**Product:** a campaign-style bedside chest with a pull-out slide, three shallow drawers and an open book compartment

**Who it is for**
- Small hotels and homes with little room beside the bed.
- Buyers want the plain dark wood and brass trim of travelling furniture, in a piece for daily use.

**Volume and cost**
- 300 a year.
- Factory cost aim: $300 each, complete.

**Size and mass**
- No more than 450 mm wide and 320 mm deep, handles included.
- Top surface 550 to 700 mm above the floor, to suit common mattress heights.
- No more than 13 kg empty, so one person can carry it upstairs.

**Use and loads**
- Top: 20 kg. Compartment: 10 kg, with books 250 mm tall standing upright.
- Each drawer: 3 kg, with items up to 45 mm high.
- Slide: comes out at least 140 mm for a cup or book, carries 3 kg anywhere on the drawn part, sinks less than 5 mm at its front edge, and cannot be pulled out by accident.
- A loaded drawer opens two thirds of its length, and the empty slide opens fully, with no more than 20 N.
- Drawer handles stand no more than 3 mm proud at rest, so bedding does not catch. Each takes a 100 N pull.

**Stability**
- Stands free on a level floor, with no wall fixing.
- Does not tip with one loaded drawer two thirds out and the loaded slide fully out.

**Environment**
- Heated bedrooms, 30 to 70% relative humidity. Drawers and slide must not jam with the seasons.

# The design

**What the brief fixes**

The loads add up to 42 kg: 20 on the top, 10 in the compartment, 9 in the drawers and 3 on the slide. They are modest. The hard points are tipping, seasonal movement and a handle that lies almost flat yet takes 100 N.

**Decisions**

1. **Outside size.** The wood measures 400 x 270 x 635 mm, without the front toes. At the brief's limits, toes included, the 15 mm panels would grow from about 5.7 to 6.5 kg and the chest from 11 to about 12 kg. That leaves little for variation in timber.

2. **What goes where.** The slide lies directly under the top, then come the drawers, with the compartment lowest. Drawers at the bottom would be hard to reach from bed. The height adds up as 56 (feet) + 15 (bottom) + 283 (compartment) + 4 x 16 (rails) + 3 x 62 (drawer openings) + 16 (slide slot) + 15 (top) = 635 mm.

3. **Panels that stay still.** Solid mahogany moves about 0.1 to 0.2% across the grain per point of moisture. Over a seven-point swing, a 270 mm panel moves 2 to 4 mm, so runners and back would need slotted fixings.
   - I use 15 mm veneered plywood with 3 mm mahogany lippings. No solid piece is wider than 65 mm.
   - With 200 N across its middle, the top sags about 0.4 mm (FL³/48EI, E = 7 GPa). Creep under a lasting load can nearly double that. The slide has 1 mm of room below it.

4. **Tying the front together.** Four mahogany rails, 65 x 16 mm, join the sides. Each tenon is 9 mm long at the rear and has a 3.5 mm haunch further forward, which resists twisting under an open drawer. A 4 mm back, pinned into rebates, keeps the case square.

5. **Wood running on wood.** Telescopic steel runners would fit within 450 mm, but they show whenever a drawer is open and add three pairs to the cost. Waxed beech runners do the job for an evenly spread load.
   - Two thirds out, a 3.8 kg drawer with its load spread evenly presses its rear up with about 2.4 kg. The rubbing load is 3.8 + 2 x 2.4 = 8.6 kg, or 84 N.
   - At a friction of 0.15 to 0.2, that takes 13 to 17 N.

6. **Drawers.** Mahogany fronts are 18 mm thick; beech sides and backs are 9 mm. Dovetails carry the pull by their shape. There is 1 mm of room at each side and above the front, and 1.5 mm above the sides, because beech swells more. Clear depth inside is 50 mm. Bevels of 15 degrees keep the rear corners from digging in as a drawer droops.
   - Without a stop, a drawer could be pulled right out and dropped on someone. A piece of beech, 40 x 60 x 6 mm, stands inside its back and meets the rail above after 170 mm, just over two thirds of 250. A 100 N pull bends it with 100 x 17.4 / 240 = 7 MPa.
   - The stops cannot pass the rails, so the drawers go in from the rear. They come out only with the back and the glued closing stops off, and the runners cannot be waxed again without that.

7. **A slide that stops.** The 250 mm slide travels 160 mm and keeps 90 mm inside. Two 6 mm beech pegs under it then meet the back of the top rail. They hang 13 mm below the board, less than the rail's 16 mm, so they clear the top drawer. Lettering near the slide's front edge, not in the model yet, is to give its 3 kg limit and warn not to lean on it.

8. **A flush handle.** A surface bail needs finger room behind it and cannot stay within 3 mm. I sink a brass cup into the drawer front and hang the bail inside it. The plate stands 1.5 mm proud, and 5.5 mm of wood remains behind the pocket.
   - The bail swings 85 degrees, plus about 3 from pin play, and falls back by its own weight.
   - At 100 N each pin section carries 25 N over 2 mm², or 12 MPa. The bar sees at most 100 x 42.5 / 4 = 1,060 N mm, about 60 MPa.

9. **Feet under the load.** Mitred bracket feet put wood directly below the sides. Single round feet under the bottom would pass the load through its dowels first. Each wing is 99 mm long and 18 mm thick.
   - On these feet alone, about 70 N on the drawn slide's edge would tip the empty chest, and people will lean on it. With slide and top drawer loaded and open, a level pull of about 8 N on the drawer would do it, less than the drawer needs.
   - A solid mahogany toe, 50 mm wide and 40 mm high, is therefore glued to the face of each front foot. It reaches 45 mm further forward, which makes the 70 N about 140 N.
   - If all 53 kg of a full chest came on the toes' front edges, each glue joint, 38 mm high above the foot's rounded edge, would see 260 x 43 / (50 x 38² / 6) = 0.9 MPa, and the harder pulled of a foot's two screws about 150 N.

10. **Brass laid on.** Caps and straps are 1.5 mm sheet, screwed to the surface. Letting them in would mean routing fourteen seats per chest.

**Making 300 a year within the cost aim**

- **Panels:** CNC-routed, lipped, then bored in a jig. Housings and mortises open on one face and have round ends.
- **Back, dust panel, drawer bottoms:** sawn rectangles; each drawer bottom also gets one screw hole.
- **Rails, runners, drawer parts:** planed stock, sawn and routed. One dovetail cutter serves all the drawer joints.
- **Feet:** mitred on the saw, then routed; blocks and plates come from beech strip, the front toes from mahogany.
- **Pull plates and bails:** investment cast, 900 of each. I estimate $12.50 a pull against $36 milled, still to be confirmed. Three milled pulls would take over a third of the $300.
- **Straps and caps:** laser-cut and bent, the caps' corners then welded. Quantities of 3,000 and 1,200 are too few for dies.
- **Knob:** turned from free-cutting brass.
- **Bought:** wood screws in two sizes, a hanger screw, 6 x 25 mm beech dowels, panel pins, and 2 x 16 mm coiled spring pins.

**Order of assembly**

1. Lip the panels, trim flush, ease and drill.
2. Glue rails and dowelled bottom between the sides.
3. Slide in and screw the runners; slide in the dust panel.
4. Dowel and glue on the top.
5. Glue up the feet and screw them on; glue the toes to the front pair.
6. Glue up slide and drawers, with the drawers' stops. Stain the wood, stencil the slide's warning and lacquer over it; wax the running faces.
7. Fit the knob, insert the slide, then glue in its pegs from below through the open rear.
8. Hang each bail in its plate, press in its two pivot pins, screw on the pulls and insert the drawers from the rear.
9. With all fronts flush, glue the closing stops to the runners. Pin on the back.
10. Screw on straps and caps.

**Check against the brief**

- **Width and depth:** met, 403 x 315.5 mm over brass and front toes, against 450 x 320 mm.
- **Top height:** met, 635 mm, between 550 and 700.
- **Mass:** met by calculation, about 11 of 13 kg: 7.2 plywood, 2.0 mahogany, 1.3 beech, 0.5 metal. With the steel runners and interlock it must be weighed again.
- **Top, compartment and drawer loads:** to be tested on a complete chest.
- **Books and drawer items:** met, 283 mm for 250 and 50 mm for 45.
- **Slide travel and stop:** travel met, 160 mm for at least 140; the pegs' hold against a hard tug is to be tested.
- **Slide load and sinking:** to be tested. Play alone gives 1 x 160 / 90 = 1.8 mm; rail bending adds to it.
- **Opening force:** met by calculation for the slide, about 3 N. Missed for a drawer with its load packed at the front, which can pass 20 N; with the load spread evenly it takes 13 to 17 N, while the wax is kept up. The drawers need ball-bearing steel runners instead, which narrow them and must fit within the 13 kg.
- **Handle projection:** met, 1.5 of 3 mm.
- **Handle pull:** to be tested. Bail and pins have margin, with 60 MPa against a yield of about 120 in the cast brass and 12 MPa in spring steel; the grip of the three screws in the wood needs proof.
- **Stability:** met by calculation for the chest standing still, but not while a drawer is being pulled (see below). The chest's weight resists with about 17.8 N m (11 kg, 0.165 m behind the toes' front edge). The slide's load at its front edge, the drawer's load and their own shifted weight add up to about 6.1 N m, or about 9.4 N m with the drawer's load packed at its front. The grip of the front feet's screws is to be tested.
- **Humidity:** met by calculation for drawers made at mid-range moisture. A beech drawer side grows up to about 0.9 mm for 3.5 points of moisture and its runners 0.2 mm, within its 1.5 mm. The slide and its runners swell by under 0.3 mm, which leaves room for the top's 0.4 mm sag but hardly for creep; the slide needs about 1.5 mm of room instead of 1, with which play alone sinks it 1.5 x 160 / 90 = 2.7 mm.
- **Cost:** not costed; the chest must be priced against the $300 before release. Cast pulls, surface brass and sawn rectangles serve it; steel runners do not.

**Weak spots that must be cured**

- With all three drawers two thirds out, their loads packed at the front, and 3 kg at the slide's front edge, the chest tips: about 18.3 N m stands against the 17.8 N m of its weight. An interlock must hold the other drawers shut while one is open.
- About 140 N on the drawn slide's edge tips the empty chest. Even 2 kg of ballast at the back would add only 2 x 9.81 x 0.3 / 0.118 = 50 N, so a hard lean still tips it, and the lettering on the slide can only warn. This stays open: the 320 mm depth leaves the toes only 4.5 mm to grow.
- A level pull of about 30 N on the loaded, open top drawer starts to tip an otherwise empty chest. Neglected wax, or a load packed at the drawer's front, can use up that margin. With the loaded slide out as well, (17.8 - 6.1) / 0.56 = 21 N is enough, or about 15 N with the drawer's load packed at its front. Waxed wood can need more than that; the steel runners must be shown to need less.
- A drawer's stop passes a hard tug on to the chest, which can tip it. At 100 N it gives 100 x 0.56 = 56 N m, three times what the weight resists. The steel runners must have end stops too, which soften a tug, tested with a hard tug for tipping; a steady pull needs a wall fixing.

To the buyer: the steel runners and the interlock are not in the model that follows. The runners' make, the narrower drawers and an interlock that fits beside them must still be worked out. Both hold up its release, since without them the chest can tip over. So does a question: may it be fixed to the wall after all? Otherwise a hard lean or pull can still tip it.

design.py (build123d, millimetres) builds the pieces and their assembly, and ends with product, the parts list, where each made piece names the folder of its shop programs. Its other words: bodies: what moves as one, the first standing still; joins: how the copies of a body hold; joints: a tree, each at 0 in the pose drawn; holds_by: the pair that keeps a setting, or hand, or load; stops: copies that meet at the end of a range; order: each copy with the way it comes from, and how far; show: about six seconds of the product at work; carries: the load of its use; yearly: how many are made in a year; spec: the ratings, loads, sizes and flows of such a product.

FILE: design.py
"""Campaign bedside chest: a pull-out slide, three drawers and an open compartment, bound with brass."""
from math import acos, radians, sin, sqrt, tan

from build123d import *


# Case: its front is y = 0. Edges that are only broken by sanding are drawn sharp
WIDTH, DEPTH, HEIGHT = 400, 270, 635
FOOT_H = 56
BOARD = 15  # veneered plywood
PLY = 4  # back, dust panel, drawer bottoms and splines
LIP = 3  # lippings go on after the veneer, so that their glue lines show
EASE = 1.5  # radius of the eased edges, and inside the brass that is bent round them
FIT = 0.2  # play of a tongue or panel in its groove
SPARE = 1  # a hole, slot or seat is this much deeper or longer than what goes into it
REBATE = 10  # width of the seat for the back
INNER = WIDTH - 2 * BOARD
TOP_Z, BOTTOM_Z = HEIGHT - BOARD, FOOT_H + BOARD / 2
SIDE_H = TOP_Z - FOOT_H
BACK_Y = DEPTH - PLY

# Rails and runners; levels are centre heights above the underside of the case
RAILS, RAIL_H, RAIL_PITCH, LOWEST_RAIL = 4, 16, 78, 306
LEVELS = [LOWEST_RAIL + i * RAIL_PITCH for i in range(RAILS)]
RAIL_Z = [FOOT_H + z for z in LEVELS]
RAIL_D = 65
TENON_T, TENON_L, TENON_Y = 6, 9, 40  # barefaced, and set back behind the strap's screws
HAUNCH_L, HAUNCH_Y = 3.5, 12  # it keeps an open drawer from twisting the rail
TENON_STEPS = [(HAUNCH_Y, HAUNCH_L), (TENON_Y, TENON_L)]
RUNNER_W, HOUSING = 22, 3  # a runner, and how deep it sits in the side
RUNNER_L = BACK_Y - RAIL_D - SPARE
GROOVE, TONGUE = 6, 5  # depth of a groove, and how far a tongue goes in
STOP_H = 14  # closing stops

# Drawers and slide; all that they rub is waxed: their own edges, runners, rails and the sides of the case
GAP = 1  # at each side and above
BEVEL = 1  # round a drawer's face
DRAWER_W, DRAWER_H = INNER - 2 * GAP, RAIL_PITCH - RAIL_H - GAP
DRAWER_Z = [z + (RAIL_H + DRAWER_H) / 2 for z in RAIL_Z[:-1]]
SLIDE_Z = RAIL_Z[-1] + (RAIL_H + BOARD) / 2
DRAWER_L = 250  # also the slide's length
FRONT_T, WALL_T = 18, 9  # fronts; drawer sides and backs
WALL_H = DRAWER_H - 0.5  # the beech sides swell more than the front
TAIL_W, TAIL_ANGLE, TAIL_PITCH = 12, 14, 20  # machine dovetails
TAILS = (-TAIL_PITCH, 0, TAIL_PITCH)
FLOOR_GROOVE, FLOOR_Z = 4, TAILS[0] - PLY / 2  # the groove for a drawer's bottom lies within the lowest tail
FLOOR_W = DRAWER_W - 2 * (WALL_T - FLOOR_GROOVE)
LEAD_ANGLE = 15  # bevels keep a drawer's rear corners from digging in as it droops
LEAD_LOW, LEAD_HIGH = 10, 5  # their length on a side's lower and upper edge
CATCH_W, CATCH_T, CATCH_H = 40, 6, 60  # a drawer's stop, with its grain upright
DRAWER_TRAVEL = DRAWER_L - WALL_T - CATCH_T - RAIL_D
SLIDE_W, SLIDE_L = DRAWER_W - 2 * LIP, DRAWER_L - FRONT_T  # the slide's board, within its front and lippings
SLIDE_TRAVEL, PEG_X = 160, 140

# Fastenings
TRIM_D = 2.5
TRIM_L, TRIM_PILOT, TRIM_CLEAR = 12, 1.8, 3
CASE_D, CASE_L, CASE_PILOT, CASE_CLEAR = 3, 25, 2.1, 3.4
HEAD_BORE = 6.5  # sinks a runner's screw under its groove
RUNNER_PILOT = CASE_L - RUNNER_W + GROOVE + SPARE
DOWEL_D, DOWEL_L, DOWEL_IN = 6, 25, 11  # DIN 68150 dowels, and how far they go into a board's face
DOWELS, DOWEL_PITCH, DOWEL_X = 4, 60, 6  # in each joint; the top's stand back from the side's inner face
DOWEL_Y = [DEPTH / 2 + (i - (DOWELS - 1) / 2) * DOWEL_PITCH for i in range(DOWELS)]
PEGS = [(x, RAIL_D + SLIDE_TRAVEL + DOWEL_D / 2) for x in (-PEG_X, PEG_X)]
PIN_D, PIN_L, PIN_HEAD = 1.4, 20, 2.4  # panel pins
PINS_UP, PINS_ACROSS, LOWEST_PIN = 7, 5, 45  # spaced like the rails, to miss the runners
PINS = [(s * (INNER + REBATE) / 2, LOWEST_PIN + i * RAIL_PITCH) for s in (-1, 1) for i in range(PINS_UP)]
PINS += [((i - PINS_ACROSS // 2) * RAIL_PITCH, BOARD / 2) for i in range(PINS_ACROSS)]

# Feet, from the outer corner; the rear ones are mitred like the front ones instead of dovetailed
FOOT_IN = 1
WING_L, WING_TIP, COVE_R = 99, 15, 50
COVE_Z = FOOT_H - WING_TIP - COVE_R
TOE_H, TOE_R, QUIRK = 12, 2, 0.5  # the cove ends on a toe, rounded at the floor and set off by a fine vee
TOE_L = WING_L - sqrt(COVE_R**2 - (TOE_H - COVE_Z)**2)
FRONT_TOE_W, FRONT_TOE_L, FRONT_TOE_H = 50, 45, 40  # solid toes before the front feet, against tipping
WING_T = 18
SPLINE_AT, SPLINE_IN = 17, 7  # along the mitre, and into each wing
PLATE_LEG, PLATE_W, PLATE_T = 75, 50, 13
PLATE_SCREWS = [(58, 33), (33, 58)]
BLOCK = 22

# Straps and caps, from the corner of the wood
BRASS, STRAP_H, CAP_H = 1.5, 14, 15
STRAP_LEVELS = [BOARD / 2, *LEVELS]
STRAP_LEG, STRAP_FRONT = 43.5, (7.5, 33.5)
STRAP_SIDE = (16, STRAP_FRONT[1])  # screws of the side leg; the first passes behind the front screw
CAP_LEG, CAP_HOLES = 44.5, (12, 34.5)  # the two screws next to the corner stop short of each other
CAP_TIP, CAP_R = 4.5, 35
CAP_SEAM, CAP_MITRE, CAP_RELIEF = 0.1, 0.8, 0.8  # the corner has a round relief and a seam, drawn before welding
TRIM_DEPTH = TRIM_L - BRASS + SPARE

# Flush pull, from the middle of its face
PULL_W, PULL_H, NOTCH_R = 78, 40, 8
PULL_SCREW_X, PULL_SCREW_Z = 35, 15
PULL_SCREWS = [(-PULL_SCREW_X, 0), (0, PULL_SCREW_Z), (PULL_SCREW_X, 0)]
RECESS_W, RECESS_LOW, RECESS_TOP = 54, -12, 6.5
SCOOP_R = 8.5  # finger hollow; the ledge under it is the bail's rest
SCOOP_Z = RECESS_TOP - SCOOP_R
SLOT_W = 10  # for a knuckle
SLOT_X = (RECESS_W - SLOT_W) / 2
LUG_W = SLOT_W + 2 * BRASS  # a slot with its two walls, which grip the pin
PIVOT_Y, PIVOT_Z = 3.5, 10
PIVOT_D, PIVOT_L = 2, 16  # ISO 8750 coiled spring pin; the drawer front's pocket is too short to let it out of either wall
PIVOT_GRIP, PIVOT_BORE, PIVOT_TIP, PIVOT_LEAD = 0.05, 1.2, 1.8, 0.7  # its interference, its hollow and its swaged ends
BAIL_HOLE = 2.3  # clears the pin even at its free diameter, 2.25 at most
SLOT_D, SWEEP_R = 7.5, 4.2  # depth of the slot, and the room round the pivot in which the heel swings
SWING = 85  # it brings the bar level with the pins; their play adds 3 degrees
SLOT_TOP = PIVOT_Z + SWEEP_R * sin(radians(SWING) - acos(PIVOT_Y / SWEEP_R))  # the knuckle's face lands on this edge and ends the swing
KNUCKLE_T = 6
HEEL_R = 2  # the knuckle's square top is rounded to swing under the slot's edge
BAIL_W, BAIL_LEG, BAIL_BAR, BAIL_PLAY, BAIL_R = 49, 6.5, 5.5, 0.5, 0.8
BAIL_T = 3.5
CAST_R = 0.5  # inside corners of the plate, edges of the bail
# Stepped pocket in a drawer front for the cup and its two lugs, as centre, size and depth
POCKETS = [((0, -2.5), (60, 25), 12.5), *[((x, 9), (PIVOT_L + 2 * SPARE, 12), 8) for x in (-SLOT_X, SLOT_X)]]
ROUT_R = 3.5  # corners of routed pockets

# Knob
KNOB_D, KNOB_L, KNOB_HEAD, KNOB_R = 11, 10, 4, 1.5
NECK_D, NECK_R, KNOB_BASE, KNOB_BASE_H = 6, 0.8, 9, 1
STEM_D, STEM_PITCH, STEM_IN = 4, 0.7, 5  # M4 in the knob
STEM_PILOT, STEM_WOOD_PITCH, STEM_OUT = 3, 1.8, 15  # wood thread in the slide
KNOB_TAP, KNOB_DRILL, KNOB_BORE = 6.2, 3.3, 7.5

MIN, MID, MAX = Align.MIN, Align.CENTER, Align.MAX
MITRE = Plane.XZ.rotated((0, 0, 45))


def holes(plane, points, diameter, depth):
    """Plain holes in the face that lies on plane."""
    with Locations(plane), Locations(*points):
        Hole(diameter / 2, depth)


def screw_seats(plane, points, screw, clearance, depth):
    """Clearance holes with the 90 degree countersink of a DIN 7997 wood screw."""
    with Locations(plane), Locations(*points):
        CounterSinkHole(clearance / 2, screw, depth, 90)


def board(width, depth, height, align=(MID, MIN, MID)):
    """A plain sawn board."""
    with BuildPart() as plain:
        Box(width, depth, height, align=align)
    return plain.part


def other_hand(left):
    """The right-hand twin of a left-hand piece."""
    with BuildPart() as right:
        mirror(left, about=Plane.YZ)
    return right.part


def make_left_side():
    """Origin: inner face, front of the case, lower end."""
    with BuildPart() as side:
        with Locations((0, LIP)):
            Box(BOARD, DEPTH - LIP, SIDE_H, align=(MAX, MIN, MIN))
        with Locations((0, BACK_Y)):  # rebate for the back
            Box(REBATE, PLY, SIDE_H, align=(MAX, MIN, MIN), mode=Mode.SUBTRACT)
        with BuildSketch(Plane.YZ):  # housings for the runners, open to the rear
            with Locations(*[(RAIL_D - GROOVE, z) for z in LEVELS]):
                RectangleRounded(DEPTH, RAIL_H + FIT, ROUT_R, align=(MIN, MID))
        extrude(amount=-HOUSING, mode=Mode.SUBTRACT)
        for y, length in TENON_STEPS:  # stepped mortises for the rails
            with BuildSketch(Plane.YZ), Locations(*[((y + RAIL_D) / 2, z - (RAIL_H - TENON_T) / 2) for z in LEVELS]):
                SlotCenterToCenter(RAIL_D - y, TENON_T + FIT)
            extrude(amount=-length - SPARE, mode=Mode.SUBTRACT)
        holes(Plane.YZ, [(y, BOARD / 2) for y in DOWEL_Y], DOWEL_D, DOWEL_IN + SPARE)
        holes(Plane.XY.offset(SIDE_H), [(-DOWEL_X, y) for y in DOWEL_Y], DOWEL_D, DOWEL_L - DOWEL_IN + SPARE)
        holes(Plane.YZ.offset(-HOUSING), [(RAIL_D + RUNNER_L / 2, z) for z in LEVELS], CASE_PILOT, RUNNER_PILOT)
        for z in STRAP_LEVELS:  # pilots for the straps
            holes(Plane.XZ, [(STRAP_FRONT[0] - BOARD, z)], TRIM_PILOT, TRIM_DEPTH)
            holes(Plane.YZ.offset(-BOARD), [(y, z) for y in STRAP_SIDE], TRIM_PILOT, TRIM_DEPTH)
    return side.part


def make_right_side():
    return other_hand(make_left_side())


def cap_pilots(length):
    """Where the screws of two caps lie along one edge of the top, from its middle."""
    return [(s * (length / 2 - at), 0) for s in (-1, 1) for at in CAP_HOLES]


def make_top():
    """Origin: its middle."""
    with BuildPart() as top:
        Box(WIDTH - 2 * LIP, DEPTH - 2 * LIP, BOARD)
        for s in (-1, 1):
            holes(Plane.XY.offset(-BOARD / 2), [(s * (INNER / 2 + DOWEL_X), y - DEPTH / 2) for y in DOWEL_Y], DOWEL_D, DOWEL_IN + SPARE)
            holes(Plane.XZ.offset(s * DEPTH / 2), cap_pilots(WIDTH), TRIM_PILOT, TRIM_DEPTH)
            holes(Plane.YZ.offset(s * WIDTH / 2), cap_pilots(DEPTH), TRIM_PILOT, TRIM_DEPTH)
    return top.part


def strap_pilots():
    """The inner front screws of a pair of straps, from the middle of a rail or of the bottom."""
    return [(s * (WIDTH / 2 - STRAP_FRONT[1]), 0) for s in (-1, 1)]


def corners(inset, z):
    """The four corners of the case, each turned so that its x and y run along the edges."""
    x, front, rear = WIDTH / 2 - inset, inset, DEPTH - inset
    return [Location((*at, z), 90 * i) for i, at in enumerate([(-x, front), (x, front), (x, rear), (-x, rear)])]


def make_bottom():
    """Origin: front of the case, mid-thickness."""
    with BuildPart() as bottom:
        with Locations((0, LIP)):
            Box(INNER, BACK_Y - LIP, BOARD, align=(MID, MIN, MID))
        for s in (-1, 1):
            holes(Plane.YZ.offset(s * INNER / 2), [(y, 0) for y in DOWEL_Y], DOWEL_D, DOWEL_L - DOWEL_IN + SPARE)
        holes(Plane.XZ, strap_pilots(), TRIM_PILOT, TRIM_DEPTH)
        for corner in corners(FOOT_IN, -BOARD / 2):
            holes(corner, PLATE_SCREWS, CASE_PILOT, CASE_L - PLATE_T + SPARE)
    return bottom.part


def lipping(length, screws=(), eased_ends=False):
    """An edge strip as finished: glued on oversize, then trimmed flush, eased and drilled on its panel. Origin: the middle of its face."""
    with BuildPart() as strip:
        Box(length, LIP, BOARD, align=(MID, MIN, MID))
        front, ends, _ = strip.edges().filter_by(Plane.XY).group_by(Axis.Y)
        fillet(front + ends if eased_ends else front, EASE)
        if screws:
            holes(Plane.XZ, screws, TRIM_CLEAR, LIP)
    return strip.part


def make_side_lipping():
    return lipping(SIDE_H, [(z - SIDE_H / 2, 0) for z in STRAP_LEVELS])


def make_bottom_lipping():
    return lipping(INNER, strap_pilots())


def make_top_long_lipping():
    """It runs past the end lippings; the caps cover the joints."""
    return lipping(WIDTH, cap_pilots(WIDTH), eased_ends=True)


def make_top_end_lipping():
    return lipping(DEPTH - 2 * LIP, cap_pilots(DEPTH))


def make_back():
    """Pinned into the rebates and onto the bottom, it keeps the case square."""
    return board(INNER + 2 * REBATE - SPARE, PLY, SIDE_H - SPARE)


def make_rail():
    """Origin: the middle of its face."""
    with BuildPart() as rail:
        Box(INNER, RAIL_D, RAIL_H, align=(MID, MIN, MID))
        with Locations((0, RAIL_D, -RAIL_H / 2)):  # haunched tenons
            for y, length in TENON_STEPS:
                Box(INNER + 2 * length, RAIL_D - y, TENON_T, align=(MID, MAX, MIN))
        with Locations((0, RAIL_D)):  # groove for the runners' tenons and the dust panel
            Box(WIDTH, GROOVE, PLY + FIT, align=(MID, MAX, MID), mode=Mode.SUBTRACT)
        holes(Plane.XZ, strap_pilots(), TRIM_PILOT, TRIM_DEPTH)
    return rail.part


def make_runner():
    """Origin: the edge that lies in the side, at the tenon's shoulder. Turned over, it serves on the right."""
    with BuildPart() as runner:
        Box(RUNNER_W, RUNNER_L, RAIL_H, align=(MIN, MIN, MID))
        Box(RUNNER_W - GROOVE, TONGUE, PLY, align=(MIN, MAX, MID))  # stub tenon
        with Locations((RUNNER_W, 0)):  # groove for the dust panel
            Box(GROOVE, RUNNER_L, PLY + FIT, align=(MAX, MIN, MID), mode=Mode.SUBTRACT)
        holes(Plane.YZ.offset(RUNNER_W), [(RUNNER_L / 2, 0)], HEAD_BORE, GROOVE)
        screw_seats(Plane.YZ.offset(RUNNER_W - GROOVE), [(RUNNER_L / 2, 0)], CASE_D, CASE_CLEAR, RUNNER_W)
    return runner.part


def make_dust_panel():
    """It roofs the compartment, shut in by its grooves and the back."""
    return board(INNER - 2 * (RUNNER_W - HOUSING - GROOVE) - SPARE, RUNNER_L + GROOVE, PLY, (MID, MAX, MID))


def make_closing_stop():
    """Set against a drawer or the slide while that is flush with the front, and glued on the runner."""
    return board(RUNNER_W - HOUSING, BACK_Y - DRAWER_L - SPARE, STOP_H, (MID, MIN, MIN))


def make_left_foot_wing():
    """Origin: the foot's outer corner on the floor."""
    with BuildPart() as wing:
        with BuildSketch(Plane.YZ) as section:
            Rectangle(WING_T, FOOT_H, align=MIN)
            fillet(section.vertices().sort_by_distance((0, 0))[0], TOE_R)
            with Locations((0, TOE_H)):
                RegularPolygon(QUIRK, 4, mode=Mode.SUBTRACT)
        extrude(amount=WING_L)
        with BuildSketch(Plane.XZ) as outline:
            Rectangle(WING_L, FOOT_H, align=MIN)
            with Locations((WING_L, COVE_Z)):
                Circle(COVE_R, mode=Mode.SUBTRACT)
            Rectangle(TOE_L, TOE_H, align=MIN)
            fillet(outline.vertices().sort_by_distance((TOE_L, 0))[0], TOE_R)
        extrude(amount=-WING_T, mode=Mode.INTERSECT)
        split(bisect_by=MITRE)
        with BuildSketch(MITRE):  # slot for the spline
            with Locations((SPLINE_AT, 0)):
                Rectangle(PLY + FIT, FOOT_H, align=(MID, MIN))
        extrude(amount=SPLINE_IN, mode=Mode.SUBTRACT)
    return wing.part


def make_right_foot_wing():
    return other_hand(make_left_foot_wing())


def make_spline():
    return board(PLY, 2 * SPLINE_IN - SPARE, FOOT_H, (MID, MID, MIN))


def make_corner_block():
    return board(BLOCK, BLOCK, FOOT_H - PLATE_T, MIN)


def make_foot_plate():
    """A blunt triangle with the grain along its long side. Origin: underside, in the foot's inner corner."""
    reach = PLATE_LEG / sqrt(2)
    with BuildPart() as plate:
        with BuildSketch(), Locations((0, reach)):
            Trapezoid(2 * reach, PLATE_W, 45, rotation=180, align=(MID, MIN))
        extrude(amount=PLATE_T)
        for x, y in PLATE_SCREWS:
            at = Vector(x - WING_T, y - WING_T).rotate(Axis.Z, 45)
            screw_seats(Plane(at, z_dir=(0, 0, -1)), [(0, 0)], CASE_D, CASE_CLEAR, PLATE_T)
    return plate.part


def make_front_toe():
    """Its grain runs across the chest, like that of the wing behind it. Origin: the middle of its rear edge, on the floor."""
    with BuildPart() as toe:
        Box(FRONT_TOE_W, FRONT_TOE_L, FRONT_TOE_H, align=(MID, MAX, MIN))
        fillet(toe.faces().sort_by(Axis.Y)[0].edges(), TOE_R)
    return toe.part


def make_slide_board():
    """Origin: the tongue's shoulder, mid-thickness."""
    with BuildPart() as slide:
        Box(SLIDE_W, SLIDE_L, BOARD, align=(MID, MIN, MID))
        Box(SLIDE_W, GROOVE, PLY + FIT, align=(MID, MIN, MID), mode=Mode.SUBTRACT)  # groove for the front's tongue
        holes(Plane.XY.offset(-BOARD / 2), [(x, y - FRONT_T) for x, y in PEGS], DOWEL_D, DOWEL_IN + SPARE)
    return slide.part


def make_slide_lipping():
    """It hides the board's core and the end of its groove, and takes the rub of the case's side."""
    return lipping(SLIDE_L)


def make_slide_front():
    """Origin: the middle of its face."""
    with BuildPart() as front:
        Box(DRAWER_W, FRONT_T, BOARD, align=(MID, MIN, MID))
        fillet(front.faces().sort_by(Axis.Y)[0].edges(), EASE)
        with Locations((0, FRONT_T)):  # tongue
            Box(SLIDE_W - SPARE, TONGUE, PLY, align=(MID, MIN, MID))
        holes(Plane.XZ, [(0, 0)], STEM_PILOT, STEM_OUT + SPARE)
    return front.part


def dovetail(width):
    """A round-backed tail along +y from its root; x = 0 is the drawer's outer face."""
    tip, root = width / 2, width / 2 - WALL_T * tan(radians(TAIL_ANGLE))
    axis_x = WALL_T - TAIL_W / 2
    with BuildPart() as tail:
        with BuildSketch(Plane.YZ):
            Polygon((0, -root), (WALL_T, -tip), (WALL_T, tip), (0, root), align=None)
        extrude(amount=axis_x)
        with BuildSketch(Plane.YZ.offset(axis_x)):
            Polygon((0, 0), (WALL_T, 0), (WALL_T, tip), (0, root), align=None)
        revolve(axis=Axis((axis_x, 0, 0), (0, 1, 0)), revolution_arc=180)
    return tail.part


def sockets(plane):
    """Dovetail sockets at both ends of a front or back; plane's y points into the wood."""
    socket = dovetail(TAIL_W)
    with Locations(plane), Locations(Rot(), Rot(Y=180)):
        with Locations(*[(-DRAWER_W / 2, 0, z) for z in TAILS]):
            add(socket, mode=Mode.SUBTRACT)


def make_drawer_front():
    """Origin: the middle of its face."""
    with BuildPart() as front:
        Box(DRAWER_W, FRONT_T, DRAWER_H, align=(MID, MIN, MID))
        chamfer(front.faces().sort_by(Axis.Y)[0].edges(), BEVEL)
        sockets(Location((0, FRONT_T, 0), 180))
        with BuildSketch(Plane.XZ.offset(-FRONT_T)), Locations((0, FLOOR_Z)):  # stopped groove for the bottom
            SlotCenterToCenter(FLOOR_W, PLY + FIT)
        extrude(amount=FLOOR_GROOVE, mode=Mode.SUBTRACT)
        for centre, size, depth in POCKETS:
            with BuildSketch(Plane.XZ), Locations(centre):
                RectangleRounded(*size, ROUT_R)
            extrude(amount=-depth, mode=Mode.SUBTRACT)
        holes(Plane.XZ, PULL_SCREWS, TRIM_PILOT, TRIM_DEPTH)
    return front.part

def make_left_drawer_side():
    """Origin: on its outer face, between the middle tails."""
    length, tail = DRAWER_L - FRONT_T - WALL_T, dovetail(TAIL_W - FIT)
    low, lean = -DRAWER_H / 2, tan(radians(LEAD_ANGLE))
    with BuildPart() as side:
        with Locations((0, 0, low)):
            Box(WALL_T, length, WALL_H, align=(MIN, MID, MIN))
        with Locations(Rot(), Rot(X=180)):
            with Locations(*[(0, length / 2, z) for z in TAILS]):
                add(tail)
        with Locations((WALL_T, 0, FLOOR_Z)):  # groove for the bottom
            Box(FLOOR_GROOVE, DRAWER_L, PLY + FIT, align=(MAX, MID, MID), mode=Mode.SUBTRACT)
        split(bisect_by=Plane((0, length / 2, 0), z_dir=(1, -lean, 0)))  # lead-in: outside, below and above
        split(bisect_by=Plane((0, length / 2 - LEAD_LOW, low), z_dir=(0, -lean, 1)))
        split(bisect_by=Plane((0, length / 2 - LEAD_HIGH, low + WALL_H), z_dir=(0, -lean, -1)))
    return side.part


def make_right_drawer_side():
    return other_hand(make_left_drawer_side())


def make_drawer_back():
    """Origin: the middle of its inner face. The bottom slides in under it, and air escapes over it."""
    with BuildPart() as back:
        with BuildSketch():  # its ends follow the lead-in
            Trapezoid(DRAWER_W, WALL_T, 90 - LEAD_ANGLE, align=(MID, MIN))
        extrude(amount=TAILS[-1], both=True)
        sockets(Location())
        holes(Plane.XY.offset(FLOOR_Z - PLY / 2), [(0, WALL_T / 2)], TRIM_PILOT, TRIM_L + SPARE)
    return back.part


def make_drawer_bottom():
    """Origin: the middle of its rear edge, on the underside."""
    with BuildPart() as bottom:
        Box(FLOOR_W - SPARE, DRAWER_L - FRONT_T + FLOOR_GROOVE - SPARE / 2, PLY, align=(MID, MAX, MIN))
        screw_seats(Plane.YX, [(-WALL_T / 2, 0)], TRIM_D, TRIM_CLEAR, PLY)
    return bottom.part


def make_drawer_stop():
    """It stands inside a drawer's back and meets the rail above. Origin: the middle of its lower rear edge."""
    return board(CATCH_W, CATCH_T, CATCH_H, (MID, MAX, MIN))


def make_strap():
    """Origin: the corner of the wood. Turned over, it serves on the right."""
    with BuildPart() as strap:
        with BuildSketch() as section:
            Polygon((-BRASS, -BRASS), (STRAP_LEG, -BRASS), (STRAP_LEG, 0), (0, 0), (0, STRAP_LEG), (-BRASS, STRAP_LEG), align=None)
            fillet(section.vertices().sort_by_distance((0, 0))[0], EASE)
            fillet(section.vertices().sort_by_distance((-BRASS, -BRASS))[0], EASE + BRASS)
        extrude(amount=STRAP_H / 2, both=True)
        screw_seats(Plane.XZ.offset(BRASS), [(x, 0) for x in STRAP_FRONT], TRIM_D, TRIM_CLEAR, BRASS)
        screw_seats(Plane.ZY.offset(BRASS), [(0, y) for y in STRAP_SIDE], TRIM_D, TRIM_CLEAR, BRASS)
    return strap.part

def make_corner_cap():
    """A hollowed web with two flanges bent down. Origin: the top corner of the wood."""
    relief = EASE + CAP_RELIEF
    with BuildPart() as cap:
        with BuildSketch(Plane.YZ.offset(CAP_MITRE)), Locations((EASE, -EASE)):  # bend
            Circle(EASE + BRASS)
            Circle(EASE, mode=Mode.SUBTRACT)
            Rectangle(CAP_H, CAP_H, align=(MAX, MIN), mode=Mode.INTERSECT)
        extrude(amount=CAP_LEG - CAP_MITRE)
        for turn in (0, 25, 50):  # its first half ends in a mitre
            with BuildSketch(Location((0, EASE, -EASE), (90 + turn, 0, 0))), Locations((0, EASE / 2)):
                Rectangle(relief + (CAP_MITRE - relief) * turn / 45, EASE + BRASS, align=MIN)
        loft(mode=Mode.SUBTRACT)
        with Locations((CAP_SEAM, 0, -EASE)):  # flange
            Box(CAP_LEG - CAP_SEAM, BRASS, CAP_H - BRASS - EASE, align=(MIN, MAX, MAX))
        screw_seats(Plane.XZ.offset(BRASS), [(x, -BOARD / 2) for x in CAP_HOLES], TRIM_D, TRIM_CLEAR, BRASS)
        mirror(about=MITRE)
        with BuildSketch() as web:
            Polygon((EASE, relief), (relief, EASE), (CAP_LEG, EASE), (CAP_LEG, CAP_TIP), (CAP_TIP, CAP_TIP),
                    (CAP_TIP, CAP_LEG), (EASE, CAP_LEG), align=None)
            fillet(web.vertices().sort_by_distance((CAP_TIP, CAP_TIP))[0], CAP_R)
            with Locations((EASE + CAP_RELIEF / 2,) * 2):
                Circle(CAP_RELIEF / sqrt(2), mode=Mode.SUBTRACT)
        extrude(amount=BRASS)
    return cap.part


def pull_cup(wall):
    """The room for finger, bail and knuckles, grown by wall."""
    with BuildPart() as cup:
        with BuildSketch(Plane.YZ):
            with Locations((BAIL_T, SCOOP_Z)):
                Circle(SCOOP_R + wall)
            with Locations((0, RECESS_LOW - wall)):
                Rectangle(BAIL_T + wall, SCOOP_Z - RECESS_LOW, align=MIN)
                Rectangle(BAIL_T, RECESS_TOP - RECESS_LOW + 2 * wall, align=MIN)
            split(bisect_by=Plane.YZ)
        extrude(amount=RECESS_W / 2 + wall, both=True)
        with Locations(*[(x, 0, SCOOP_Z) for x in (-SLOT_X, SLOT_X)]):
            Box(SLOT_W + 2 * wall, SLOT_D + wall, SLOT_TOP - SCOOP_Z, align=(MID, MIN, MIN))
    return cup.part


def pull_recess():
    """The hollow of the pull plate, rounded except where it opens."""
    with BuildPart() as recess:
        add(pull_cup(0))
        open_edges = recess.faces().sort_by(Axis.Y)[0].edges() + recess.edges().group_by(Axis.Z)[-1]
        fillet([e for e in recess.edges() - open_edges if not e.is_interior], CAST_R)
    return recess.part


def heel_reliefs():
    """The room behind the upper edge of each slot, through which a heel swings."""
    with BuildPart() as reliefs:
        with Locations(*[(x, PIVOT_Y, PIVOT_Z) for x in (-SLOT_X, SLOT_X)]):
            Cylinder(SWEEP_R, SLOT_W, rotation=(0, 90, 0))
        split(bisect_by=Plane.XY.offset(SLOT_TOP))
    return reliefs.part


def pull_casting():
    """The pull plate before it is drilled."""
    with BuildPart() as plate:
        with BuildSketch(Plane.XZ):
            Rectangle(PULL_W, PULL_H)
            with GridLocations(PULL_W, PULL_H, 2, 2):
                Circle(NOTCH_R, mode=Mode.SUBTRACT)
        extrude(amount=-BRASS)
        add(pull_cup(BRASS))
        fillet(plate.edges().filter_by(Edge.is_interior), CAST_R)
        add([pull_recess(), heel_reliefs()], mode=Mode.SUBTRACT)
    return plate.part


def make_pull_plate():
    """Origin: the middle of its face."""
    with BuildPart() as plate:
        add(pull_casting())
        holes(Plane.YZ, [(PIVOT_Y, PIVOT_Z)], PIVOT_D, PULL_W)
        screw_seats(Plane.XZ, PULL_SCREWS, TRIM_D, TRIM_CLEAR, BRASS)
    return plate.part


def bail_casting():
    """The bail before it is drilled: a square loop on two knuckles, each with a heel in front and a round back."""
    low, high = RECESS_LOW + BAIL_PLAY, SLOT_TOP - BAIL_PLAY
    with BuildPart() as knuckle:
        with BuildSketch(Plane.YZ) as section:
            with Locations((0, RECESS_TOP)):
                Rectangle(KNUCKLE_T, high - RECESS_TOP, align=MIN)
            fillet(section.vertices().sort_by_distance((KNUCKLE_T, high))[0], KNUCKLE_T / 2)
            fillet(section.vertices().sort_by_distance((0, high))[0], HEEL_R)
        extrude(amount=SLOT_W / 2 - BAIL_PLAY, both=True)
        fillet(knuckle.edges(), CAST_R)
    with BuildPart() as bail:
        with BuildSketch(Plane.XZ) as loop:
            with Locations((0, low)):
                Rectangle(BAIL_W, PIVOT_Z - low, align=(MID, MIN))
            with Locations((0, low + BAIL_BAR)):
                Rectangle(BAIL_W - 2 * BAIL_LEG, PULL_H, align=(MID, MIN), mode=Mode.SUBTRACT)
            fillet(loop.vertices(), BAIL_R)
        extrude(amount=-BAIL_T)
        fillet(bail.edges().filter_by(Plane.XZ), CAST_R)
        with Locations((-SLOT_X, 0), (SLOT_X, 0)):
            add(knuckle.part)
    return bail.part


def make_bail():
    """Origin: the middle of the pull's face."""
    with BuildPart() as bail:
        add(bail_casting())
        holes(Plane.YZ, [(PIVOT_Y, PIVOT_Z)], BAIL_HOLE, PULL_W)
    return bail.part


def make_knob():
    """Origin: its base, with the head toward +z."""
    neck, under = NECK_D / 2, KNOB_L - KNOB_HEAD
    with BuildPart() as knob:
        with BuildSketch(Plane.XZ) as half:
            Polygon((0, 0), (KNOB_BASE / 2, 0), (KNOB_BASE / 2, KNOB_BASE_H), (neck, KNOB_BASE_H + KNOB_BASE / 2 - neck),
                    (neck, under), (KNOB_D / 2, under), (KNOB_D / 2, KNOB_L), (0, KNOB_L), align=None)
            fillet(half.vertices().group_by(Axis.X)[1], NECK_R)
            fillet(half.vertices().group_by(Axis.X)[-1], KNOB_R)
        revolve(axis=Axis.Z)
        Hole(STEM_D / 2, KNOB_TAP)  # M4
        Hole(KNOB_DRILL / 2, KNOB_BORE)
    return knob.part


def turned(*outline):
    """A bought round part from its half outline, (radius, z)."""
    with BuildPart() as part:
        with BuildSketch(Plane.XZ):
            Polygon(*outline, align=None)
        revolve(axis=Axis.Z)
    return part.part


def wood_screw(d, length):
    """Countersunk, with a cross recess."""
    with BuildPart() as screw:
        add(turned((0, 0), (0, -length), (0.1, -length), (d / 2, 1.2 * d - length), (d / 2, -d / 2), (d, 0)))
        with BuildSketch(), PolarLocations(0, 2, angular_range=180):
            Rectangle(d, d / 4)
        extrude(amount=-0.4 * d, mode=Mode.SUBTRACT)
    return screw.part


def make_trim_screw():
    return wood_screw(TRIM_D, TRIM_L)


def make_case_screw():
    return wood_screw(CASE_D, CASE_L)


def make_hanger_screw():
    r = STEM_D / 2
    return turned((0, -STEM_OUT), (r, STEM_D - STEM_OUT), (r, STEM_IN), (0, STEM_IN))


def make_dowel():
    r, lead = DOWEL_D / 2, 0.5
    return turned((0, 0), (r - lead, 0), (r, lead), (r, DOWEL_L - lead), (r - lead, DOWEL_L), (0, DOWEL_L))


def make_panel_pin():
    r = PIN_D / 2
    return turned((0, -PIN_L), (r, PIN_D - PIN_L), (r, -r), (PIN_HEAD / 2, 0), (0, 0))


def make_pivot_pin():
    """Pushed in from outside, it springs tight in a lug's two walls and leaves the knuckle between them free."""
    half = [((PIVOT_D + PIVOT_GRIP) / 2, PIVOT_L / 2 - PIVOT_LEAD), (PIVOT_TIP / 2, PIVOT_L / 2), (PIVOT_BORE / 2, PIVOT_L / 2)]
    return turned(*half, *[(r, -z) for r, z in half[::-1]])  # its coils are drawn as one tube


if __name__ == "__main__":
    # Turns that point a part's +z to the front, rear, left, right and floor
    to_front, to_rear, to_left, to_right, to_floor = Rot(X=90), Rot(X=-90), Rot(Y=-90), Rot(Y=90), Rot(X=180)
    hands = (Rot(), Rot(Y=180))  # a left piece turned over about the middle of the case is the right one
    top_at = Location((0, DEPTH / 2, HEIGHT - BOARD / 2))
    feet, caps = corners(FOOT_IN, 0), corners(0, HEIGHT)
    straps = [Pos(Z=FOOT_H + z) * hand * Pos(-WIDTH / 2) for z in STRAP_LEVELS for hand in hands]
    runners = [Pos(Z=z) * hand * Pos(-INNER / 2 - HOUSING, RAIL_D) for z in RAIL_Z for hand in hands]
    stops = [Pos(s * (INNER - RUNNER_W + HOUSING) / 2, DRAWER_L, z + RAIL_H / 2) for z in RAIL_Z for s in (-1, 1)]
    drawers = [Pos(Z=z) for z in DRAWER_Z]
    walls = [at * Pos(Y=(FRONT_T + DRAWER_L - WALL_T) / 2) for at in drawers]
    pulls = [at * Pos(Y=-BRASS) for at in drawers]

    side_lipping, slide_lipping = make_side_lipping(), make_slide_lipping()
    long_lipping, end_lipping = make_top_long_lipping(), make_top_end_lipping()
    rail, runner, stop = make_rail(), make_runner(), make_closing_stop()
    left_wing, right_wing, spline = make_left_foot_wing(), make_right_foot_wing(), make_spline()
    foot_plate, block, toe = make_foot_plate(), make_corner_block(), make_front_toe()
    front, rear, floor, catch = make_drawer_front(), make_drawer_back(), make_drawer_bottom(), make_drawer_stop()
    left_wall, right_wall = make_left_drawer_side(), make_right_drawer_side()
    strap, cap, pull, bail = make_strap(), make_corner_cap(), make_pull_plate(), make_bail()
    trim_screw, case_screw, pivot = make_trim_screw(), make_case_screw(), make_pivot_pin()
    dowel, pin = make_dowel(), make_panel_pin()

    assembly = Compound(children=[
        Location((-INNER / 2, 0, FOOT_H)) * make_left_side(),  # Left side-1
        Location((INNER / 2, 0, FOOT_H)) * make_right_side(),  # Right side-1
        *[Location((s * (WIDTH - BOARD) / 2, 0, FOOT_H + SIDE_H / 2)) * to_left * side_lipping for s in (-1, 1)],  # Side lipping
        top_at * make_top(),  # Top-1
        *[top_at * Rot(Z=a) * Pos(Y=-DEPTH / 2) * long_lipping for a in (0, 180)],  # Top long lipping
        *[top_at * Rot(Z=a) * Pos(Y=-WIDTH / 2) * end_lipping for a in (-90, 90)],  # Top end lipping
        Location((0, 0, BOTTOM_Z)) * make_bottom(),  # Bottom-1
        Location((0, 0, BOTTOM_Z)) * make_bottom_lipping(),  # Bottom lipping-1
        Location((0, BACK_Y, FOOT_H + SIDE_H / 2)) * make_back(),  # Back-1
        *[Location((0, 0, z)) * rail for z in RAIL_Z],  # Rail
        *[at * runner for at in runners],  # Runner
        Location((0, BACK_Y - SPARE / 2, RAIL_Z[0] - FIT / 2)) * make_dust_panel(),  # Dust panel-1
        *[at * stop for at in stops],  # Closing stop
        *[at * left_wing for at in feet],  # Left foot wing
        *[at * Rot(Z=-90) * right_wing for at in feet],  # Right foot wing
        *[at * Rot(Z=45) * Pos(SPLINE_AT) * spline for at in feet],  # Spline
        *[at * Location((WING_T, WING_T, FOOT_H - PLATE_T), -45) * foot_plate for at in feet],  # Foot plate
        *[at * Pos(WING_T, WING_T) * block for at in feet],  # Corner block
        *[Pos(s * (WIDTH / 2 - FOOT_IN - FRONT_TOE_W / 2), FOOT_IN) * toe for s in (-1, 1)],  # Front toe
        Location((0, FRONT_T, SLIDE_Z)) * make_slide_board(),  # Slide board-1
        *[Location((s * DRAWER_W / 2, FRONT_T + SLIDE_L / 2, SLIDE_Z), 90 * s) * slide_lipping for s in (-1, 1)],  # Slide lipping
        Location((0, 0, SLIDE_Z)) * make_slide_front(),  # Slide front-1
        Location((0, 0, SLIDE_Z)) * to_front * make_knob(),  # Knob-1
        Location((0, 0, SLIDE_Z)) * to_front * make_hanger_screw(),  # Hanger screw-1
        *[at * front for at in drawers],  # Drawer front
        *[at * Pos(-DRAWER_W / 2) * left_wall for at in walls],  # Left drawer side
        *[at * Pos(DRAWER_W / 2) * right_wall for at in walls],  # Right drawer side
        *[at * Pos(Y=DRAWER_L - WALL_T) * rear for at in drawers],  # Drawer back
        *[at * Pos(0, DRAWER_L, FLOOR_Z - PLY / 2) * floor for at in drawers],  # Drawer bottom
        *[at * Pos(0, DRAWER_L - WALL_T, SPARE - TAILS[-1]) * catch for at in drawers],  # Drawer stop
        *[at * pull for at in pulls],  # Pull plate
        *[at * bail for at in pulls],  # Bail
        *[at * Pos(x, PIVOT_Y, PIVOT_Z) * to_right * pivot for at in pulls for x in (-SLOT_X, SLOT_X)],  # Pivot pin
        *[at * strap for at in straps],  # Strap
        *[at * cap for at in caps],  # Corner cap
        *[at * Pos(x, 0, z) * to_front * trim_screw for at in pulls for x, z in PULL_SCREWS],  # Pull screw
        *[at * Pos(0, DRAWER_L - WALL_T / 2, FLOOR_Z - PLY / 2) * to_floor * trim_screw for at in drawers],  # Drawer screw
        *[at * Pos(x, -BRASS) * to_front * trim_screw for at in straps for x in STRAP_FRONT],  # Strap screw
        *[at * Pos(-BRASS, y) * to_left * trim_screw for at in straps[::2] + straps[1::2] for y in STRAP_SIDE],  # Strap screw
        *[top_at * Rot(Z=90 * i) * Pos(x, -across / 2 - BRASS) * to_front * trim_screw
          for i, (along, across) in enumerate([(WIDTH, DEPTH), (DEPTH, WIDTH)] * 2) for x, _ in cap_pilots(along)],  # Cap screw
        *[at * Pos(RUNNER_W - GROOVE, RUNNER_L / 2) * to_right * case_screw for at in runners],  # Runner screw
        *[at * Pos(x, y, FOOT_H - PLATE_T) * to_floor * case_screw for at in feet for x, y in PLATE_SCREWS],  # Foot screw
        *[Pos(0, y, BOTTOM_Z) * way * Pos(Z=INNER / 2 + DOWEL_IN - DOWEL_L) * dowel
          for way in (to_left, to_right) for y in DOWEL_Y],  # Dowel
        *[Pos(s * (INNER / 2 + DOWEL_X), y, TOP_Z + DOWEL_IN - DOWEL_L) * dowel for s in (-1, 1) for y in DOWEL_Y],  # Dowel
        *[Pos(x, y, SLIDE_Z - BOARD / 2 + DOWEL_IN + SPARE - DOWEL_L) * dowel for x, y in PEGS],  # Stop peg
        *[Pos(x, DEPTH, FOOT_H + z) * to_rear * pin for x, z in PINS],  # Panel pin
    ])

LEFT, RIGHT, FRONT, REAR, BELOW, ABOVE = (-1, 0, 0), (1, 0, 0), (0, -1, 0), (0, 1, 0), (0, 0, -1), (0, 0, 1)
SIDES = ("Left side-1", "Right side-1")
DRAWERS, FEET = (1, 2, 3), (1, 2, 3, 4)
MADE = {
    ("plywood", "mahogany"): ["Left side", "Right side", "Top", "Bottom", "Back", "Dust panel", "Slide board"],
    ("plywood", "beech"): ["Drawer bottom", "Spline"],
    ("mahogany", "mahogany"): ["Side lipping", "Bottom lipping", "Top long lipping", "Top end lipping", "Slide lipping", "Rail",
                               "Left foot wing", "Right foot wing", "Front toe", "Slide front", "Drawer front"],
    ("beech", "beech"): ["Runner", "Closing stop", "Foot plate", "Corner block", "Left drawer side", "Right drawer side", "Drawer back",
                         "Drawer stop"],
    ("brass C260", "brass"): ["Strap", "Corner cap"],
    ("brass CC754S", "brass"): ["Pull plate", "Bail"],
    ("brass C360", "blackened brass"): ["Knob"],
}


def copies(piece, *numbers):
    return [f"{piece}-{n}" for n in numbers]


def every(piece, last, first=1):
    return copies(piece, *range(first, last + 1))


def put(names, way, travel):
    return {"put": names, "from": way, "travel": travel}


def group(name, first, *steps):
    return {"group": name, "steps": [{"put": [first]}, *steps]}


def foot_steps(n):
    along, across = [RIGHT, REAR, LEFT, FRONT, RIGHT][n - 1:n + 1]
    mitre = [b - a for a, b in zip(along, across)]
    return [group(f"foot {n}", f"Left foot wing-{n}", put([f"Spline-{n}"], mitre, 20), put([f"Right foot wing-{n}"], mitre, 20),
                  put([f"Foot plate-{n}"], ABOVE, 20), put([f"Corner block-{n}"], BELOW, 50)),
            put([f"@foot {n}"], BELOW, 20)]


def drawer_steps(n):
    return [group(f"pull {n}", f"Pull plate-{n}", put([f"Bail-{n}"], FRONT, 15),
                  put([f"Pivot pin-{2 * n - 1}"], LEFT, 30), put([f"Pivot pin-{2 * n}"], RIGHT, 30)),
            group(f"drawer {n}", f"Drawer front-{n}", put([f"Left drawer side-{n}"], LEFT, 20),
                  put([f"Drawer back-{n}"], RIGHT, 20), put([f"Drawer stop-{n}"], ABOVE, DRAWER_H),
                  put([f"Right drawer side-{n}"], RIGHT, 20),
                  put([f"Drawer bottom-{n}"], REAR, DRAWER_L), put([f"Drawer screw-{n}"], BELOW, 20),
                  put([f"@pull {n}"], FRONT, 20), put(every("Pull screw", 3 * n, 3 * n - 2), FRONT, 20)),
            put([f"@drawer {n}"], REAR, DEPTH)]  # its stop cannot pass the rail


product = {
    "name": "Campaign bedside chest",
    "yearly": 300,

    "pieces": {
        **{name: {"folder": name.lower().replace(" ", "_"), "material": material, "finish": finish}
           for (material, finish), names in MADE.items() for name in names},
        **{f"{use} screw": {"bought": f"WOOD {TRIM_D}x{TRIM_L}", "material": "brass", "finish": "brass"}
           for use in ("Pull", "Strap", "Cap", "Drawer")},
        **{f"{use} screw": {"bought": f"WOOD {CASE_D}x{CASE_L}"} for use in ("Runner", "Foot")},
        "Pivot pin": {"bought": f"coiled spring pin ISO 8750 {PIVOT_D} x {PIVOT_L}", "material": "spring steel", "finish": "steel"},
        "Hanger screw": {
            "bought": f"hanger screw M{STEM_D} x {STEM_IN + STEM_OUT}, thread lock", "material": "steel", "finish": "zinc steel",
            "threads": [{"male": True, "d": STEM_D, "pitch": STEM_PITCH, "from": [0, 0, 0], "to": [0, 0, STEM_IN]},
                        {"male": True, "d": STEM_D, "pitch": -STEM_WOOD_PITCH, "from": [0, 0, 0], "to": [0, 0, -STEM_OUT]}]},
        **{name: {"bought": f"beech dowel {DOWEL_D} x {DOWEL_L}", "material": "beech", "finish": "beech"} for name in ("Dowel", "Stop peg")},
        "Panel pin": {"bought": f"panel pin nail {PIN_D} x {PIN_L}", "material": "steel", "finish": "steel"},
    },
    "bodies": {
        "case": ["Bottom-1"],
        "slide": ["Slide board-1", "Slide front-1", "Knob-1", "Hanger screw-1", *every("Slide lipping", 2), *every("Stop peg", 2)],
        **{f"drawer {n}": [f"Drawer front-{n}", f"Drawer back-{n}", f"Drawer bottom-{n}", f"Pull plate-{n}", f"Drawer screw-{n}",
                           f"Left drawer side-{n}", f"Right drawer side-{n}", f"Drawer stop-{n}", *copies("Pivot pin", 2 * n - 1, 2 * n),
                           *every("Pull screw", 3 * n, 3 * n - 2)] for n in DRAWERS},
        **{f"bail {n}": [f"Bail-{n}"] for n in DRAWERS},
    },
    "joins": [[a, b, "glue"] for a, others in [  # runners, dust panel, drawer bottoms and back go in dry; the feet are screwed on
        ("Top-1", [*SIDES, *every("Top long lipping", 2), *every("Top end lipping", 2), *every("Dowel", 16, 9)]),
        ("Bottom-1", [*SIDES, "Bottom lipping-1", *every("Dowel", 8)]),
        ("Left side-1", ["Side lipping-1", *every("Rail", 4), *every("Dowel", 4), *every("Dowel", 12, 9)]),
        ("Right side-1", ["Side lipping-2", *every("Rail", 4), *every("Dowel", 8, 5), *every("Dowel", 16, 13)]),
        ("Slide board-1", ["Slide front-1", *every("Slide lipping", 2), *every("Stop peg", 2)]),
        *[(strip, every("Top end lipping", 2)) for strip in every("Top long lipping", 2)],
        *[(f"Runner-{n}", [f"Closing stop-{n}"]) for n in range(1, 9)],
        *[(f"{piece}-{n}", [f"Left foot wing-{n}", f"Right foot wing-{n}"])
          for n in FEET for piece in ("Spline", "Foot plate", "Corner block")],
        *[(f"Left foot wing-{n}", [f"Right foot wing-{n}"]) for n in FEET],
        *[(f"Foot plate-{n}", [f"Corner block-{n}"]) for n in FEET],
        ("Left foot wing-1", ["Front toe-1"]),
        ("Right foot wing-2", ["Front toe-2"]),
        *[(f"Drawer back-{n}", [f"Drawer stop-{n}"]) for n in DRAWERS],
        *[(f"{piece}-{n}", [f"Left drawer side-{n}", f"Right drawer side-{n}"])
          for n in DRAWERS for piece in ("Drawer front", "Drawer back")],
    ] for b in others] + [[pin, f"Pull plate-{n}", "press"] for n in DRAWERS for pin in copies("Pivot pin", 2 * n - 1, 2 * n)],
    "joints": [
        {"name": "slide", "type": "slide", "on": "case", "moves": "slide", "at": [0, 0, SLIDE_Z], "axis": FRONT, "range": [0, SLIDE_TRAVEL]},
        *[{"name": f"drawer {n}", "type": "slide", "on": "case", "moves": f"drawer {n}", "at": [0, 0, z], "axis": FRONT,
           "range": [0, DRAWER_TRAVEL]} for n, z in zip(DRAWERS, DRAWER_Z)],
        *[{"name": f"bail {n}", "type": "hinge", "on": f"drawer {n}", "moves": f"bail {n}", "at": [0, PIVOT_Y - BRASS, z + PIVOT_Z],
           "axis": LEFT, "range": [0, SWING], "holds_by": "hand"} for n, z in zip(DRAWERS, DRAWER_Z)],  # let go, it falls back by its weight
    ],
    "stops": [
        {"joint": "slide", "at": 0, "between": ["Slide board-1", "Closing stop-7"]},
        {"joint": "slide", "at": SLIDE_TRAVEL, "between": ["Stop peg-1", "Rail-4"]},
        *[{"joint": f"drawer {n}", "at": 0, "between": [f"Right drawer side-{n}", f"Closing stop-{2 * n}"]} for n in DRAWERS],
        *[{"joint": f"drawer {n}", "at": DRAWER_TRAVEL, "between": [f"Drawer stop-{n}", f"Rail-{n + 1}"]} for n in DRAWERS],
        *[{"joint": f"bail {n}", "at": at, "between": [f"Bail-{n}", f"Pull plate-{n}"]} for n in DRAWERS for at in (0, SWING)],
    ],

    "order": [  # the wood is stained and lacquered after gluing up, though the coat is listed with each piece
        {"put": ["Bottom-1"]},
        put(["Bottom lipping-1"], FRONT, 20),  # lippings go on as plain oversize strips, though drawn finished
        put(every("Dowel", 4), LEFT, 30),
        put(every("Dowel", 8, 5), RIGHT, 30),
        group("left side", "Left side-1", put(["Side lipping-1"], FRONT, 20)),
        group("right side", "Right side-1", put(["Side lipping-2"], FRONT, 20)),
        put(["@left side"], LEFT, 20),
        put(every("Rail", 4), RIGHT, 20),
        put(["@right side"], RIGHT, 20),
        put(every("Runner", 8), REAR, DEPTH),
        put(copies("Runner screw", 1, 3, 5, 7), RIGHT, 40),
        put(copies("Runner screw", 2, 4, 6, 8), LEFT, 40),
        put(["Dust panel-1"], REAR, DEPTH),
        put(every("Dowel", 16, 9), ABOVE, 30),
        group("top", "Top-1", put(["Top end lipping-1"], LEFT, 20), put(["Top end lipping-2"], RIGHT, 20),
              put(["Top long lipping-1"], FRONT, 20), put(["Top long lipping-2"], REAR, 20)),
        put(["@top"], ABOVE, 20),
        *[step for n in FEET for step in foot_steps(n)],
        put(every("Foot screw", 8), BELOW, 80),
        put(every("Front toe", 2), FRONT, 20),
        group("knob", "Knob-1", put(["Hanger screw-1"], REAR, 20)),
        group("slide", "Slide board-1", put(["Slide lipping-1"], LEFT, 20), put(["Slide lipping-2"], RIGHT, 20),
              put(["Slide front-1"], FRONT, 20), put(["@knob"], FRONT, 20)),
        put(["@slide"], FRONT, DEPTH),
        {"put": every("Stop peg", 2), "path": [[0, 0, -20], [0, 100, 0]]},
        *[step for n in DRAWERS for step in drawer_steps(n)],
        put(every("Closing stop", 8), REAR, 30),
        put(["Back-1"], REAR, 20),
        put(every("Panel pin", len(PINS)), REAR, 30),
        put(every("Strap", 10), FRONT, 50),
        put(every("Corner cap", 4), ABOVE, 20),
        put(every("Cap screw", 4) + every("Strap screw", 20), FRONT, 20),
        put(every("Cap screw", 8, 5) + every("Strap screw", 40, 31), RIGHT, 20),
        put(every("Cap screw", 12, 9), REAR, 20),
        put(every("Cap screw", 16, 13) + every("Strap screw", 30, 21), LEFT, 20),
    ],
    "show": [
        {"move": {"slide": SLIDE_TRAVEL}, "seconds": 1},
        {"move": {"slide": 0}, "seconds": 0.8},
        {"move": {f"bail {n}": SWING for n in DRAWERS}, "seconds": 0.7},
        {"move": {"drawer 1": DRAWER_TRAVEL, "drawer 2": 120, "drawer 3": 60}, "seconds": 1.6},
        {"move": {f"drawer {n}": 0 for n in DRAWERS}, "seconds": 1.4},
        {"move": {f"bail {n}": 0 for n in DRAWERS}, "seconds": 0.5},
    ],
    "carries": [
        {"on": ["Top-1"], "newtons": 200},
        {"on": ["Bottom-1"], "newtons": 100},
        {"on": ["Slide board-1"], "newtons": 30},
        *[{"on": [f"Drawer bottom-{n}"], "newtons": 30} for n in DRAWERS],
    ],
    "spec": {
        "size": [WIDTH + 2 * BRASS, FRONT_TOE_L - FOOT_IN + DEPTH + BRASS, HEIGHT + BRASS],
        "grams": 11000,
        "work": [{"drive": "slide", "by": "finger", "out": "slide", "travel": SLIDE_TRAVEL},
                 {"drive": "drawer 3", "by": "finger", "out": "drawer 3", "travel": DRAWER_TRAVEL}],
        "loads": [{"on": "Bail-3", "newtons": 100, "way": FRONT}],
    },
}
